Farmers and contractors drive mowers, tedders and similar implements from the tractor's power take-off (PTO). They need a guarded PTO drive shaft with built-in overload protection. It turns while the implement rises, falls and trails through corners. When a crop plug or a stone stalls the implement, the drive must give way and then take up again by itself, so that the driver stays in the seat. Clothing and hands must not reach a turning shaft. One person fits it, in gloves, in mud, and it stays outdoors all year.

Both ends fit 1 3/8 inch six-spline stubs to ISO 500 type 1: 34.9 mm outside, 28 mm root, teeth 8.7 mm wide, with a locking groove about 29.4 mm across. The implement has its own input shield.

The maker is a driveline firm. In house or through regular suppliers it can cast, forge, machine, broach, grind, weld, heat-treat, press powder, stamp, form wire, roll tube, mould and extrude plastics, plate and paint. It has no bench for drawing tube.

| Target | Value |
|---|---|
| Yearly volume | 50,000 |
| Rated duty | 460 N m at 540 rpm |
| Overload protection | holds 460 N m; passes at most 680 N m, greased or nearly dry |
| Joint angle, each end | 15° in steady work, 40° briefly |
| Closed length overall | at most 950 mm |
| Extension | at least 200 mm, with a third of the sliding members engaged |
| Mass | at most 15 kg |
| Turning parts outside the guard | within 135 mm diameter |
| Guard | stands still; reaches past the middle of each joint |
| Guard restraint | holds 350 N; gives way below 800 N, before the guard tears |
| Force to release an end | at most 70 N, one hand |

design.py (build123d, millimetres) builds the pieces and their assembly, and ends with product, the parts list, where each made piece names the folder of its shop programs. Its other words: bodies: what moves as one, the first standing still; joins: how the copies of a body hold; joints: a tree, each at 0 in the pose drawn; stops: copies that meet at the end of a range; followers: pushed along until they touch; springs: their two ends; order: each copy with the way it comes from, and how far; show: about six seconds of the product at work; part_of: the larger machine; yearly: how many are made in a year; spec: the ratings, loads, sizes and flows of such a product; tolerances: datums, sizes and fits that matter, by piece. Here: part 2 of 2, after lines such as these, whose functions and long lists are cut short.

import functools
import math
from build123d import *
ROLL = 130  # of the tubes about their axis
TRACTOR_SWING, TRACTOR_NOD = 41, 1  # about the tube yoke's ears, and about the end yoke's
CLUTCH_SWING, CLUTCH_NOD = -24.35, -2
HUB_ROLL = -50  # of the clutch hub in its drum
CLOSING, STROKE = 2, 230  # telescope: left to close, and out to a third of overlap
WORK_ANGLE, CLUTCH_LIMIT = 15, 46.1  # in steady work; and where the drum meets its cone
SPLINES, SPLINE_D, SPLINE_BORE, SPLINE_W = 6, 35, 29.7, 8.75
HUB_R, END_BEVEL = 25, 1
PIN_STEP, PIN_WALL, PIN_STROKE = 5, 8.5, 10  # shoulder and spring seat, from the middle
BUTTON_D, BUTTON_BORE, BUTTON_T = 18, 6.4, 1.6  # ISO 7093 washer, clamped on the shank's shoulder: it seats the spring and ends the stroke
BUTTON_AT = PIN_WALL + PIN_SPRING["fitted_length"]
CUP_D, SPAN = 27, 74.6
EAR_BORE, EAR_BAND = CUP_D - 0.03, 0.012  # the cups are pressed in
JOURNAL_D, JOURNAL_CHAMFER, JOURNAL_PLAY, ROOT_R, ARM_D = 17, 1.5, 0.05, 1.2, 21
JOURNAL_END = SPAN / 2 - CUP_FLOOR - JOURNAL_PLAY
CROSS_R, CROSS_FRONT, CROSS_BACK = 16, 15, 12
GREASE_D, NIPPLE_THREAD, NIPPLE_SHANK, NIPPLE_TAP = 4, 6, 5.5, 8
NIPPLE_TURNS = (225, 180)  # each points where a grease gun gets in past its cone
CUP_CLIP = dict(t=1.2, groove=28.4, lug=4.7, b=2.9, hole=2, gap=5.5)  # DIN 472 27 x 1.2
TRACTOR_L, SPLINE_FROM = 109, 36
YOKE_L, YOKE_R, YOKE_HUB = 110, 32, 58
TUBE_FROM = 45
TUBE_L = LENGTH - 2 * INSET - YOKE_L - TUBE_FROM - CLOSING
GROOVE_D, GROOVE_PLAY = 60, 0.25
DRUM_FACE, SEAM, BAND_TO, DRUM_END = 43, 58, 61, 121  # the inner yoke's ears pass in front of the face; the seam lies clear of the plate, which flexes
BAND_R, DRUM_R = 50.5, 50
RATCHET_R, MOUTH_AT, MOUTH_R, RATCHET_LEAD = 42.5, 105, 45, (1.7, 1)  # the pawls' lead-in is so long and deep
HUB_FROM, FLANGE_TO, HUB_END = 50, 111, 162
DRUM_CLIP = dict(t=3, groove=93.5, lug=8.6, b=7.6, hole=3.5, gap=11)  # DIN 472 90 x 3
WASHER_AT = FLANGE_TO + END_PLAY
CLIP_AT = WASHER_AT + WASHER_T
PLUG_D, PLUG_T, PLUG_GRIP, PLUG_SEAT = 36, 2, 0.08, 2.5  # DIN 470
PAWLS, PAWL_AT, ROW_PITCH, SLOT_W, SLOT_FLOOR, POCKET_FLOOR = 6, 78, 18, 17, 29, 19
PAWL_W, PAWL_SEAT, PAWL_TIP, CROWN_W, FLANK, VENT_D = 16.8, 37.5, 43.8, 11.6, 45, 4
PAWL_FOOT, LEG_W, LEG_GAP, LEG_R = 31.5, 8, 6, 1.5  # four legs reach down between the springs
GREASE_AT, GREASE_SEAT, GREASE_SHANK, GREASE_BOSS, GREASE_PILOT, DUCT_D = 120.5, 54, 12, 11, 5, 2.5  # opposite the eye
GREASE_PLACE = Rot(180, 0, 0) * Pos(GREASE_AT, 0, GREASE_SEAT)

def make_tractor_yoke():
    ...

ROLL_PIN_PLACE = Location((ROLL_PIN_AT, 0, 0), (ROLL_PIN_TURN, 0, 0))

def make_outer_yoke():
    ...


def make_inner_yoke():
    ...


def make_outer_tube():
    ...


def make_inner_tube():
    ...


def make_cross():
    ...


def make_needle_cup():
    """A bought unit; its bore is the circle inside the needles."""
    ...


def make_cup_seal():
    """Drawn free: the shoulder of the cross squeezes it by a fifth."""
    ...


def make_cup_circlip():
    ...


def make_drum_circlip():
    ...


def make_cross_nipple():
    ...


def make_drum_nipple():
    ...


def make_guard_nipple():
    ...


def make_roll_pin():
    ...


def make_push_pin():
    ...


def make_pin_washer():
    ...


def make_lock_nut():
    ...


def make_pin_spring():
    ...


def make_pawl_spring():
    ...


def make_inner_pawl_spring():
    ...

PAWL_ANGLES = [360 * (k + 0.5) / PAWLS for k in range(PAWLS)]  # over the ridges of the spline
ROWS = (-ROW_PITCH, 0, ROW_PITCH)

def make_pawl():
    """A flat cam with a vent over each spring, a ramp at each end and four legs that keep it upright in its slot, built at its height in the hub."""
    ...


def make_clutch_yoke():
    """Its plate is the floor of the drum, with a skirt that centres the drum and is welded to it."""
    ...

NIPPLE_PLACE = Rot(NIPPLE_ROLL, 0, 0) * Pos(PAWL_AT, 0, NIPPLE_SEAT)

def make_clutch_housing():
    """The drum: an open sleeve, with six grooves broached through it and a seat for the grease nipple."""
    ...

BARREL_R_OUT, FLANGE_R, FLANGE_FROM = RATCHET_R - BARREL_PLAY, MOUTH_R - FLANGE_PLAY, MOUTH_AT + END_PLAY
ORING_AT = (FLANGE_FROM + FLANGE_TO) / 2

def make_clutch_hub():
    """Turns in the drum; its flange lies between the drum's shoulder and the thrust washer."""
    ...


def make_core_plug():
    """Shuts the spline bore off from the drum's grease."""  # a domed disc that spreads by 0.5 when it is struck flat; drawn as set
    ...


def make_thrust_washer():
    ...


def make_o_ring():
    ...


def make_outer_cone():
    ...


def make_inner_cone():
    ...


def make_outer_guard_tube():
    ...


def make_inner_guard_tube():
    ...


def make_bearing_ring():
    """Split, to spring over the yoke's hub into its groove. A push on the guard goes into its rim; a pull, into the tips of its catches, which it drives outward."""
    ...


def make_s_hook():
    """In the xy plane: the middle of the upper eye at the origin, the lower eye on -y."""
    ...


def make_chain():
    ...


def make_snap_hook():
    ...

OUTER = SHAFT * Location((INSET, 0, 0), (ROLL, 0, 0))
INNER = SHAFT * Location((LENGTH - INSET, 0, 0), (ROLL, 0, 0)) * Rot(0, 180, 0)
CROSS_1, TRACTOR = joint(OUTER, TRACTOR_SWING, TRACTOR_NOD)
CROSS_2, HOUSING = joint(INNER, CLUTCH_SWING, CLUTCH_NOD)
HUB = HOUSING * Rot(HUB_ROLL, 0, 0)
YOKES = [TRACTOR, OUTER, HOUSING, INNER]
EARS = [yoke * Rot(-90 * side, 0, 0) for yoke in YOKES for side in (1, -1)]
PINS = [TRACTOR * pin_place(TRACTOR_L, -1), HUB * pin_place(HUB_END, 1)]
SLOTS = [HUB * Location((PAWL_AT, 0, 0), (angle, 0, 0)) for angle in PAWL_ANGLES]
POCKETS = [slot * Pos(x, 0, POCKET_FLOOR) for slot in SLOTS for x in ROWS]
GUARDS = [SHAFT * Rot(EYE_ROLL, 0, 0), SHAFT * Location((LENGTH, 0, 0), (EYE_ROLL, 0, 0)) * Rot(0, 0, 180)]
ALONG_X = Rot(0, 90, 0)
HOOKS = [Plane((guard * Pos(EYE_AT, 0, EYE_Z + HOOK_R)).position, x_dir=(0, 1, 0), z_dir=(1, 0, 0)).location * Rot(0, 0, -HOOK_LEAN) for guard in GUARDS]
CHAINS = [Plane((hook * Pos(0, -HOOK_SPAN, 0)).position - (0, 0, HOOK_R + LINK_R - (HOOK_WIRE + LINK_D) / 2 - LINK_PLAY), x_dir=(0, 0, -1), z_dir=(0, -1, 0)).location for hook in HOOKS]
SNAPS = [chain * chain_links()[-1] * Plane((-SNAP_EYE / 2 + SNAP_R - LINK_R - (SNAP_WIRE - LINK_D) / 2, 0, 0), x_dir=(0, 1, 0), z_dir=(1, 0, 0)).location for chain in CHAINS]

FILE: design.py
if __name__ == "__main__":
    cross, cup, seal, clip, pawl = make_cross(), make_needle_cup(), make_cup_seal(), make_cup_circlip(), make_pawl()
    ring, hook, chain = make_bearing_ring(), make_s_hook(), make_chain()
    assembly = Compound(children=[
        TRACTOR * make_tractor_yoke(),  # Tractor yoke-1
        OUTER * make_outer_yoke(),  # Outer yoke-1
        INNER * make_inner_yoke(),  # Inner yoke-1
        HOUSING * make_clutch_yoke(),  # Clutch yoke-1
        HOUSING * make_clutch_housing(),  # Clutch housing-1
        *[place * cross for place in (CROSS_1, CROSS_2)],  # Cross
        *[place * ALONG_X * Location((0, 0, CROSS_FRONT), turn) * make_cross_nipple() for place, turn in zip((CROSS_1, CROSS_2), NIPPLE_TURNS)],  # Cross nipple
        *[ear * cup for ear in EARS],  # Needle cup
        *[ear * seal for ear in EARS],  # Cup seal
        *[ear * Pos(0, 0, SPAN / 2) * clip for ear in EARS],  # Cup circlip
        OUTER * Pos(TUBE_FROM, 0, 0) * make_outer_tube(),  # Outer tube-1
        INNER * Pos(TUBE_FROM, 0, 0) * make_inner_tube(),  # Inner tube-1
        *[yoke * ROLL_PIN_PLACE * make_roll_pin() for yoke in (OUTER, INNER)],  # Roll pin
        HUB * make_clutch_hub(),  # Clutch hub-1
        HUB * Pos(HUB_FROM + PLUG_SEAT - PLUG_T, 0, 0) * ALONG_X * make_core_plug(),  # Core plug-1
        *[slot * pawl for slot in SLOTS],  # Pawl
        *[pocket * make_pawl_spring() for pocket in POCKETS],  # Pawl spring
        *[pocket * make_inner_pawl_spring() for pocket in POCKETS],  # Inner pawl spring
        HUB * Pos(ORING_AT, 0, 0) * ALONG_X * make_o_ring(),  # O-ring-1
        HOUSING * Pos(WASHER_AT, 0, 0) * ALONG_X * make_thrust_washer(),  # Thrust washer-1
        HOUSING * Pos(CLIP_AT, 0, 0) * ALONG_X * make_drum_circlip(),  # Drum circlip-1
        HOUSING * NIPPLE_PLACE * make_drum_nipple(),  # Drum nipple-1
        *[pin * make_push_pin() for pin in PINS],  # Push pin
        *[pin * Pos(0, 0, PIN_WALL) * make_pin_spring() for pin in PINS],  # Pin spring
        *[pin * Pos(0, 0, BUTTON_AT) * make_pin_washer() for pin in PINS],  # Pin washer
        *[pin * Pos(0, 0, BUTTON_AT + BUTTON_T) * make_lock_nut() for pin in PINS],  # Lock nut
        GUARDS[0] * make_outer_cone(),  # Outer cone-1
        GUARDS[1] * make_inner_cone(),  # Inner cone-1
        GUARDS[0] * make_outer_guard_tube(),  # Outer guard tube-1
        GUARDS[1] * make_inner_guard_tube(),  # Inner guard tube-1
        *[guard * ring for guard in GUARDS],  # Bearing ring
        *[guard * GREASE_PLACE * make_guard_nipple() for guard in GUARDS],  # Guard nipple
        *[place * hook for place in HOOKS],  # S-hook
        *[place * chain for place in CHAINS],  # Chain
        *[place * make_snap_hook() for place in SNAPS],  # Snap hook
    ])


def at(place, x=0, y=0, z=0):
    return tuple((place * Pos(x, y, z)).position)


def way(place, x=0, y=0, z=0):
    return tuple(Vector(at(place, x, y, z)) - place.position)


def copies(name, *numbers):
    return [f"{name}-{n}" for n in numbers]


def bearings(yoke):
    """The cups, seals and circlips in the ears of one of YOKES."""
    return [copy for name in ("Needle cup", "Cup seal", "Cup circlip") for copy in copies(name, 2 * yoke + 1, 2 * yoke + 2)]


def put(names, place, x=0, y=0, z=0):
    return {"put": names, "from": tuple(Vector(way(place, x, y, z)).normalized()), "travel": Vector(x, y, z).length}


def tilted_in(name, yoke, sense):
    """A cross goes into a bare yoke (sense -1), or a yoke over a cross (1), one journal first."""
    leave = yoke * Rot(0, 0, max(sense, 0) * TILT)
    return {"put": [name], "turn": {"at": at(yoke, *TILT_ABOUT), "axis": way(yoke, z=1), "angle": sense * TILT}, "path": [way(leave, 12 * sense, 19 * sense), way(leave, 70 * sense)]}


def cups_in(yoke):
    return [put([f"{name}-{n + 1}" for name in names], EARS[n], z=30) for n in (2 * yoke, 2 * yoke + 1) for names in (("Needle cup", "Cup seal"), ("Cup circlip",))]


def half_shaft(n, side, end_yoke):
    """The steps that build half n, with its guard."""
    end, yoke, cross, guard = *YOKES[2 * n - 2:2 * n], (CROSS_1, CROSS_2)[n - 1], GUARDS[n - 1]
    return [
        {"put": [f"{side} yoke-1"]}, tilted_in(f"Cross-{n}", yoke, -1), *cups_in(2 * n - 1), put([f"Cross nipple-{n}"], cross, 20),
        tilted_in(end_yoke, end, 1), *cups_in(2 * n - 2),
        put([f"{side} tube-1"], yoke, 60), put([f"Roll pin-{n}"], yoke * ROLL_PIN_PLACE, z=70), {"put": [f"Bearing ring-{n}"], "in_place": "opened"},
        {"group": f"{side} guard", "steps": [{"put": [f"{side} cone-1"]}, put([f"Guard nipple-{n}"], guard * GREASE_PLACE, z=20), put([f"{side} guard tube-1"], guard, 40)]},
        put([f"@{side} guard"], guard, TUBE_L + 90)]


def lock_in(n):
    return [put([f"Push pin-{n}"], PINS[n - 1], z=-70), *[put([f"{name}-{n}"], PINS[n - 1], z=40) for name in ("Pin spring", "Pin washer", "Lock nut")]]


def chain_on(n):
    # The S-hook goes on open and is squeezed shut with pliers
    return [put([f"S-hook-{n}"], HOOKS[n - 1], y=40), {"put": [f"Chain-{n}"], "in_place": "threaded"}, put([f"Snap hook-{n}"], SNAPS[n - 1], z=40)]


def hinge(name, on, moves, place, axis, **more):
    return {"name": name, "type": "hinge", "on": on, "moves": moves, "at": at(place), "axis": way(place, *axis), **more}


def slide(name, on, moves, place, axis, span, **more):
    return {**hinge(name, on, moves, place, axis, range=span, **more), "type": "slide"}


def running(turn):
    """The joints once the tubes have turned so far, while both ends keep their working angle and the guards stand still."""
    angle, phase = math.radians(WORK_ANGLE), math.radians(180 - ROLL - turn)
    swing, nod = math.degrees(math.atan(math.tan(angle) * math.sin(phase))), -math.degrees(math.asin(math.sin(angle) * math.cos(phase)))
    return {"drive": turn, "inner guard": -turn, "telescope": STROKE / 2 * math.sin(math.radians(turn / 4)),
            "tractor swing": swing - TRACTOR_SWING, "tractor nod": nod - TRACTOR_NOD, "clutch swing": -swing - CLUTCH_SWING, "clutch nod": nod - CLUTCH_NOD}


def made(name, material, finish, **more):
    return {name: {"folder": name.lower().replace(" ", "_").replace("-", "_"), "material": material, "finish": finish, **more}}


PAWL_NUMBERS, POCKET_NUMBERS = range(1, PAWLS + 1), range(1, len(POCKETS) + 1)
NEST = ("Pawl spring", "Inner pawl spring")
YOKE_NAMES = ["Tractor yoke-1", "Outer yoke-1", "Clutch yoke-1", "Inner yoke-1"]
EAR_FITS = [fit for side in (1, -1) for fit in ({"at": [EAR_BORE / 2, side * (SPAN / 2 - 4), 0], "size": [-EAR_BAND, EAR_BAND]},
                                                {"at": [(EAR_BORE + CUP_CLIP["groove"]) / 4, side * (SPAN / 2 + CUP_CLIP["t"]), 0], "place": 0.025})]
RIDGE, LAND = Rot(PAWL_ANGLES[0], 0, 0), Rot(HUB_ROLL, 0, 0)
SPLINE_FITS = [{"at": at(RIDGE, TRACTOR_L - 10, 0, SPLINE_BORE / 2), "size": [-0.05, 0.1]}]

DRUM_FITS = [{"at": at(LAND, PAWL_AT, 0, RATCHET_R), "size": "H10"}, {"at": at(LAND, ORING_AT, 0, MOUTH_R), "size": "H10"},
             {"at": [CLIP_AT + DRUM_CLIP["t"], 0, MOUTH_R + 1], "place": 0.1}]
HUB_FITS = [{"at": [HUB_FROM + 5, 0, BARREL_R_OUT], "size": "h9"}, {"at": [FLANGE_TO - 1, 0, FLANGE_R], "size": "h9"}, {"at": [FLANGE_TO, 0, RATCHET_R], "place": 0.05},
            {"at": at(RIDGE, PAWL_AT + ROWS[0], 0, POCKET_FLOOR), "place": 0.05}]
JOURNAL_FITS = [{"at": at(Rot(90 * k, 0, 0), JOURNAL_D / 2, 0, JOURNAL_END - 6), "size": "h6", "ra": 0.4} for k in range(4)]
TILT, TILT_ABOUT = 24, (28, 24)  # how a cross is swung between the ears
OLIVE, OCHRE = "#7b7443 paint", "#bf9a2c plastic"
CUP = "universal joint needle cup 27 x 17, series 4, with lip seal"
NIPPLE = {"material": "zinc steel", "finish": "zinc steel", "threads": [{"male": True, "d": NIPPLE_THREAD, "pitch": 1, "from": [0, 0, -NIPPLE_SHANK], "to": [0, 0, 0]}]}
CLIP = {"material": "spring steel", "finish": "blackened spring steel", "flexible": True}

product = {
    "name": "Guarded PTO drive shaft with ratchet torque limiter",
    "yearly": 50000,
    "pieces": {
        **made("Tractor yoke", "steel C45", OLIVE),
        **made("Outer yoke", "steel C45", OLIVE),
        **made("Inner yoke", "steel C45", OLIVE),
        **made("Clutch yoke", "case-hardening steel 16MnCr5", OLIVE),
        **made("Clutch housing", "case-hardening steel 16MnCr5", OLIVE),
        **made("Clutch hub", "steel C45", OLIVE),
        **made("Cross", "case-hardening steel 16MnCr5", "dark grey steel"),
        **made("Outer tube", "structural steel S355", OLIVE),
        **made("Inner tube", "structural steel S355", "blackened steel"),
        **made("Pawl", "sintered steel", "dark grey steel"),
        **made("Pawl spring", "spring steel", "blackened steel"),
        **made("Inner pawl spring", "spring steel", "blackened steel"),
        **made("Thrust washer", "spring steel", "blackened steel"),
        **made("Push pin", "bolt steel 23MnB4", "zinc steel"),
        **made("Pin spring", "stainless spring steel 301", "stainless steel"),
        **made("Outer cone", "PP", OCHRE),  # cones and guard tubes are UV-stabilised impact grades
        **made("Inner cone", "PP", OCHRE),
        **made("Outer guard tube", "HDPE", OCHRE),
        **made("Inner guard tube", "HDPE", OCHRE),
        **made("Bearing ring", "acetal (POM)", "white plastic"),
        **made("S-hook", "bolt steel 23MnB4", "zinc steel"),  # the weak link of a chain: it holds 400 N, and opens before the eye tears
        "Needle cup": {"bought": CUP, "material": "bearing steel 100Cr6", "finish": "dark grey steel"},
        "Cup seal": {"bought": CUP, "material": "rubber NBR", "finish": "black rubber"},
        "Cup circlip": {"bought": "bore circlip DIN 472 27 x 1.2, groove 28.4 x 1.3", **CLIP},
        "Drum circlip": {"bought": "bore circlip DIN 472 90 x 3, groove 93.5 x 3.15", **CLIP},
        "Cross nipple": {"bought": "grease nipple M6, DIN 71412 B, 45 degrees", **NIPPLE},
        "Drum nipple": {"bought": "grease nipple M6, DIN 71412 A, straight", **NIPPLE},
        "Guard nipple": {"bought": "grease nipple S6 x 1, head DIN 71412 A, straight, self-tapping, long thread 12", **NIPPLE,
                         "threads": [{**NIPPLE["threads"][0], "pitch": -1, "from": [0, 0, -GREASE_SHANK]}]},
        "Roll pin": {"bought": "slotted spring pin ISO 8752 8 x 60, heavy duty, 42.76 kN", "material": "spring steel", "finish": "oiled spring steel"},
        "Core plug": {"bought": "domed sealing disc DIN 470 36, zinc-plated", "material": "mild steel", "finish": "zinc steel"},
        "Pin washer": {"bought": "large or penny washer ISO7093 M6, 18 x 1.6, zinc steel", "material": "mild steel", "finish": "zinc steel"},
        "Lock nut": {"bought": "ISO7040 M6"},
        "O-ring": {"bought": "ORING 87x2"},
        "Chain": {"bought": "link chain DIN5685-C 2.5 x 24, 40 kg, zinc-plated", "material": "mild steel", "finish": "zinc steel"},
        "Snap hook": {"bought": "spring carabiner 40 x 4, zinc-plated", "material": "mild steel", "finish": "zinc steel"},
    },

    "bodies": {
        "outer guard": ["Outer cone-1", "Outer guard tube-1", "Bearing ring-1", "Guard nipple-1", "S-hook-1", "Chain-1", "Snap hook-1"],
        "outer half": ["Outer yoke-1", "Outer tube-1", "Roll pin-1", *bearings(1)],
        "inner half": ["Inner yoke-1", "Inner tube-1", "Roll pin-2", *bearings(3)],
        "inner guard": ["Inner cone-1", "Inner guard tube-1", "Bearing ring-2", "Guard nipple-2", "S-hook-2", "Chain-2", "Snap hook-2"],
        "tractor cross": ["Cross-1", "Cross nipple-1"],
        "tractor yoke": ["Tractor yoke-1", "Pin spring-1", *bearings(0)],
        "clutch cross": ["Cross-2", "Cross nipple-2"],
        "housing": ["Clutch yoke-1", "Clutch housing-1", "Thrust washer-1", "Drum circlip-1", "Drum nipple-1", *bearings(2)],
        "hub": ["Clutch hub-1", "Core plug-1", "O-ring-1", "Pin spring-2", *[copy for name in NEST for copy in copies(name, *POCKET_NUMBERS)]],
        **{f"lock {n}": [f"Push pin-{n}", f"Pin washer-{n}", f"Lock nut-{n}"] for n in (1, 2)},
        **{f"pawl {n}": [f"Pawl-{n}"] for n in PAWL_NUMBERS},
    },
    "joins": [
        ["Clutch housing-1", "Clutch yoke-1", "weld"],  # MAG, all round, dressed flush; the spigot backs the butt seam
        ["Core plug-1", "Clutch hub-1", "press"],  # put in loose, then spread against the wall of its seat
        *[[f"Needle cup-{2 * k + n}", yoke, "press"] for k, yoke in enumerate(YOKE_NAMES) for n in (1, 2)],
        *[join for n, side in ((1, "Outer"), (2, "Inner")) for join in (
            [f"Roll pin-{n}", f"{side} yoke-1", "press"], [f"Roll pin-{n}", f"{side} tube-1", "press"],
            [f"{side} guard tube-1", f"{side} cone-1", "snap"], [f"{side} cone-1", f"Bearing ring-{n}", "snap"],
            [f"S-hook-{n}", f"{side} cone-1", "linked"], [f"Chain-{n}", f"S-hook-{n}", "linked"], [f"Snap hook-{n}", f"Chain-{n}", "linked"])],
    ],
    "joints": [
        # The shaft and its universal joints turn freely; in use the two stubs carry and move them
        hinge("drive", "outer guard", "outer half", OUTER, (1, 0, 0), lifted=True, holds_by="load"),
        slide("telescope", "outer half", "inner half", OUTER, (1, 0, 0), [-CLOSING, STROKE], comes_out=True),  # nothing stops it at the working stroke
        hinge("inner guard", "inner half", "inner guard", INNER, (-1, 0, 0), lifted=True, holds_by="hand"),  # it turns freely, until its chain is hooked on
        hinge("tractor swing", "outer half", "tractor cross", CROSS_1, (0, 0, 1), range=[-92.2, 10.2], lifted=True, holds_by="load"),
        hinge("tractor nod", "tractor cross", "tractor yoke", CROSS_1, (0, 1, 0), range=[-27.8, 25.8], lifted=True, holds_by="load"),
        hinge("clutch swing", "inner half", "clutch cross", CROSS_2, (0, 0, 1), range=[side * CLUTCH_LIMIT - CLUTCH_SWING for side in (-1, 1)], lifted=True, holds_by="load"),
        hinge("clutch nod", "clutch cross", "housing", CROSS_2, (0, 1, 0), range=[side * CLUTCH_LIMIT - CLUTCH_NOD for side in (-1, 1)], after={"clutch swing": -CLUTCH_SWING}, lifted=True, holds_by="load"),
        hinge("slip", "housing", "hub", HUB * Pos(PAWL_AT, 0, 0), (1, 0, 0), lifted=True, holds_by=["Pawl-1", "Clutch housing-1"]),  # it slips only in work, between the two stubs
        *[slide(f"lock {n}", on, f"lock {n}", PINS[n - 1], (0, 0, -1), [0, PIN_STROKE]) for n, on in ((1, "tractor yoke"), (2, "hub"))],
        *[slide(f"pawl {n}", "hub", f"pawl {n}", SLOTS[n - 1] * Pos(0, 0, PAWL_SEAT), (0, 0, 1), [SLOT_FLOOR - PAWL_FOOT, 0]) for n in PAWL_NUMBERS],
    ],
    "stops": [
        {"joint": "telescope", "at": -CLOSING, "between": ["Outer tube-1", "Inner yoke-1"]},
        *[{"joint": f"lock {n}", "at": end, "between": [f"{piece}-{n}", hub]} for n, hub in ((1, "Tractor yoke-1"), (2, "Clutch hub-1")) for end, piece in ((0, "Push pin"), (PIN_STROKE, "Pin washer"))],
    ],
    "followers": [{"joint": f"pawl {n}", "between": [f"Pawl-{n}", "Clutch housing-1"], "toward": 1} for n in PAWL_NUMBERS],
    "springs": [
        *[{"copy": f"Pin spring-{n}", "from": [on, at(PINS[n - 1], z=PIN_WALL)], "to": [f"lock {n}", at(PINS[n - 1], z=BUTTON_AT)]} for n, on in ((1, "tractor yoke"), (2, "hub"))],
        *[{"copy": f"{name}-{n}", "from": ["hub", at(POCKETS[n - 1])], "to": [f"pawl {(n - 1) // len(ROWS) + 1}", at(POCKETS[n - 1], z=PAWL_SEAT - POCKET_FLOOR)]} for name in NEST for n in POCKET_NUMBERS],
    ],
    "order": [
        *half_shaft(1, "Outer", "Tractor yoke-1"), *lock_in(1),
        {"group": "ratchet", "steps": [
            {"put": ["Clutch hub-1"]}, put(["Core plug-1"], HUB, -20), put(["O-ring-1"], HUB, -68),
            *[put([f"{name}-{n}"], POCKETS[n - 1], z=30) for n in POCKET_NUMBERS for name in NEST], *[put([f"Pawl-{n}"], SLOTS[n - 1], z=20) for n in PAWL_NUMBERS]]},
        {"group": "limiter", "steps": [
            {"put": ["Clutch yoke-1"]}, put(["Clutch housing-1"], HUB, 20),
            put(["@ratchet"], HUB, 78),  # on a press, through a tapered sleeve that loads the pawl springs
            {"put": ["Thrust washer-1"], "path": [way(HUB, DRUM_END - WASHER_AT + 1), way(HUB, z=6), way(HUB, 50)]},
            put(["Drum circlip-1"], HUB, 60), put(["Drum nipple-1"], HOUSING * NIPPLE_PLACE, z=20), *lock_in(2)]},
        {"group": "implement half", "steps": half_shaft(2, "Inner", "@limiter")},
        put(["@implement half"], OUTER, TUBE_L), *chain_on(1), *chain_on(2),
    ],
    "show": [
        {"move": running(0), "seconds": 0.7},
        *[{"move": running(turn), "seconds": 0.15, "steady": True} for turn in range(30, 721, 30)],
        {"move": {"slip": 180}, "seconds": 1},
        {"move": {"lock 1": PIN_STROKE, "lock 2": PIN_STROKE}, "seconds": 0.4},
        {"move": {"lock 1": 0, "lock 2": 0}, "seconds": 0.3},
    ],
    "tolerances": {name: {"general": "ISO 2768-mK", "datums": [face], "features": fits} for name, face, fits in (
        ("Tractor yoke", (TRACTOR_L, 3.5 - HUB_R, 0), EAR_FITS + SPLINE_FITS), ("Clutch yoke", (SEAM, 2 - BAND_R, 0), EAR_FITS),
        ("Outer yoke", (YOKE_L, 3.5 - YOKE_R, 0), EAR_FITS), ("Inner yoke", (YOKE_L, 3.5 - YOKE_R, 0), EAR_FITS),
        ("Clutch housing", at(LAND, MOUTH_AT, 0, MOUTH_R - 0.7), DRUM_FITS), ("Clutch hub", (FLANGE_FROM, 0, FLANGE_R - 0.7), HUB_FITS + SPLINE_FITS),
        ("Cross", (JOURNAL_D / 3, 0, JOURNAL_END), JOURNAL_FITS))},
    "part_of": "tractor and implement",
    "spec": {"grams": 14450, "use": "vehicle, outdoor", "rpm": 540, "loads": [{"joint": "drive", "newton_metres": 460}],
             "flows": [{"of": "grease", "in": start, "out": end, "bore": 2} for start, end in (
                 *[(at(cross, CROSS_FRONT - 2), at(cross, z=JOURNAL_END - 1)) for cross in (CROSS_1, CROSS_2)],
                 *[(at(guard * GREASE_PLACE, z=-2), at(guard, GREASE_AT, 0, -GROOVE_D / 2 - 1)) for guard in GUARDS])]},
}
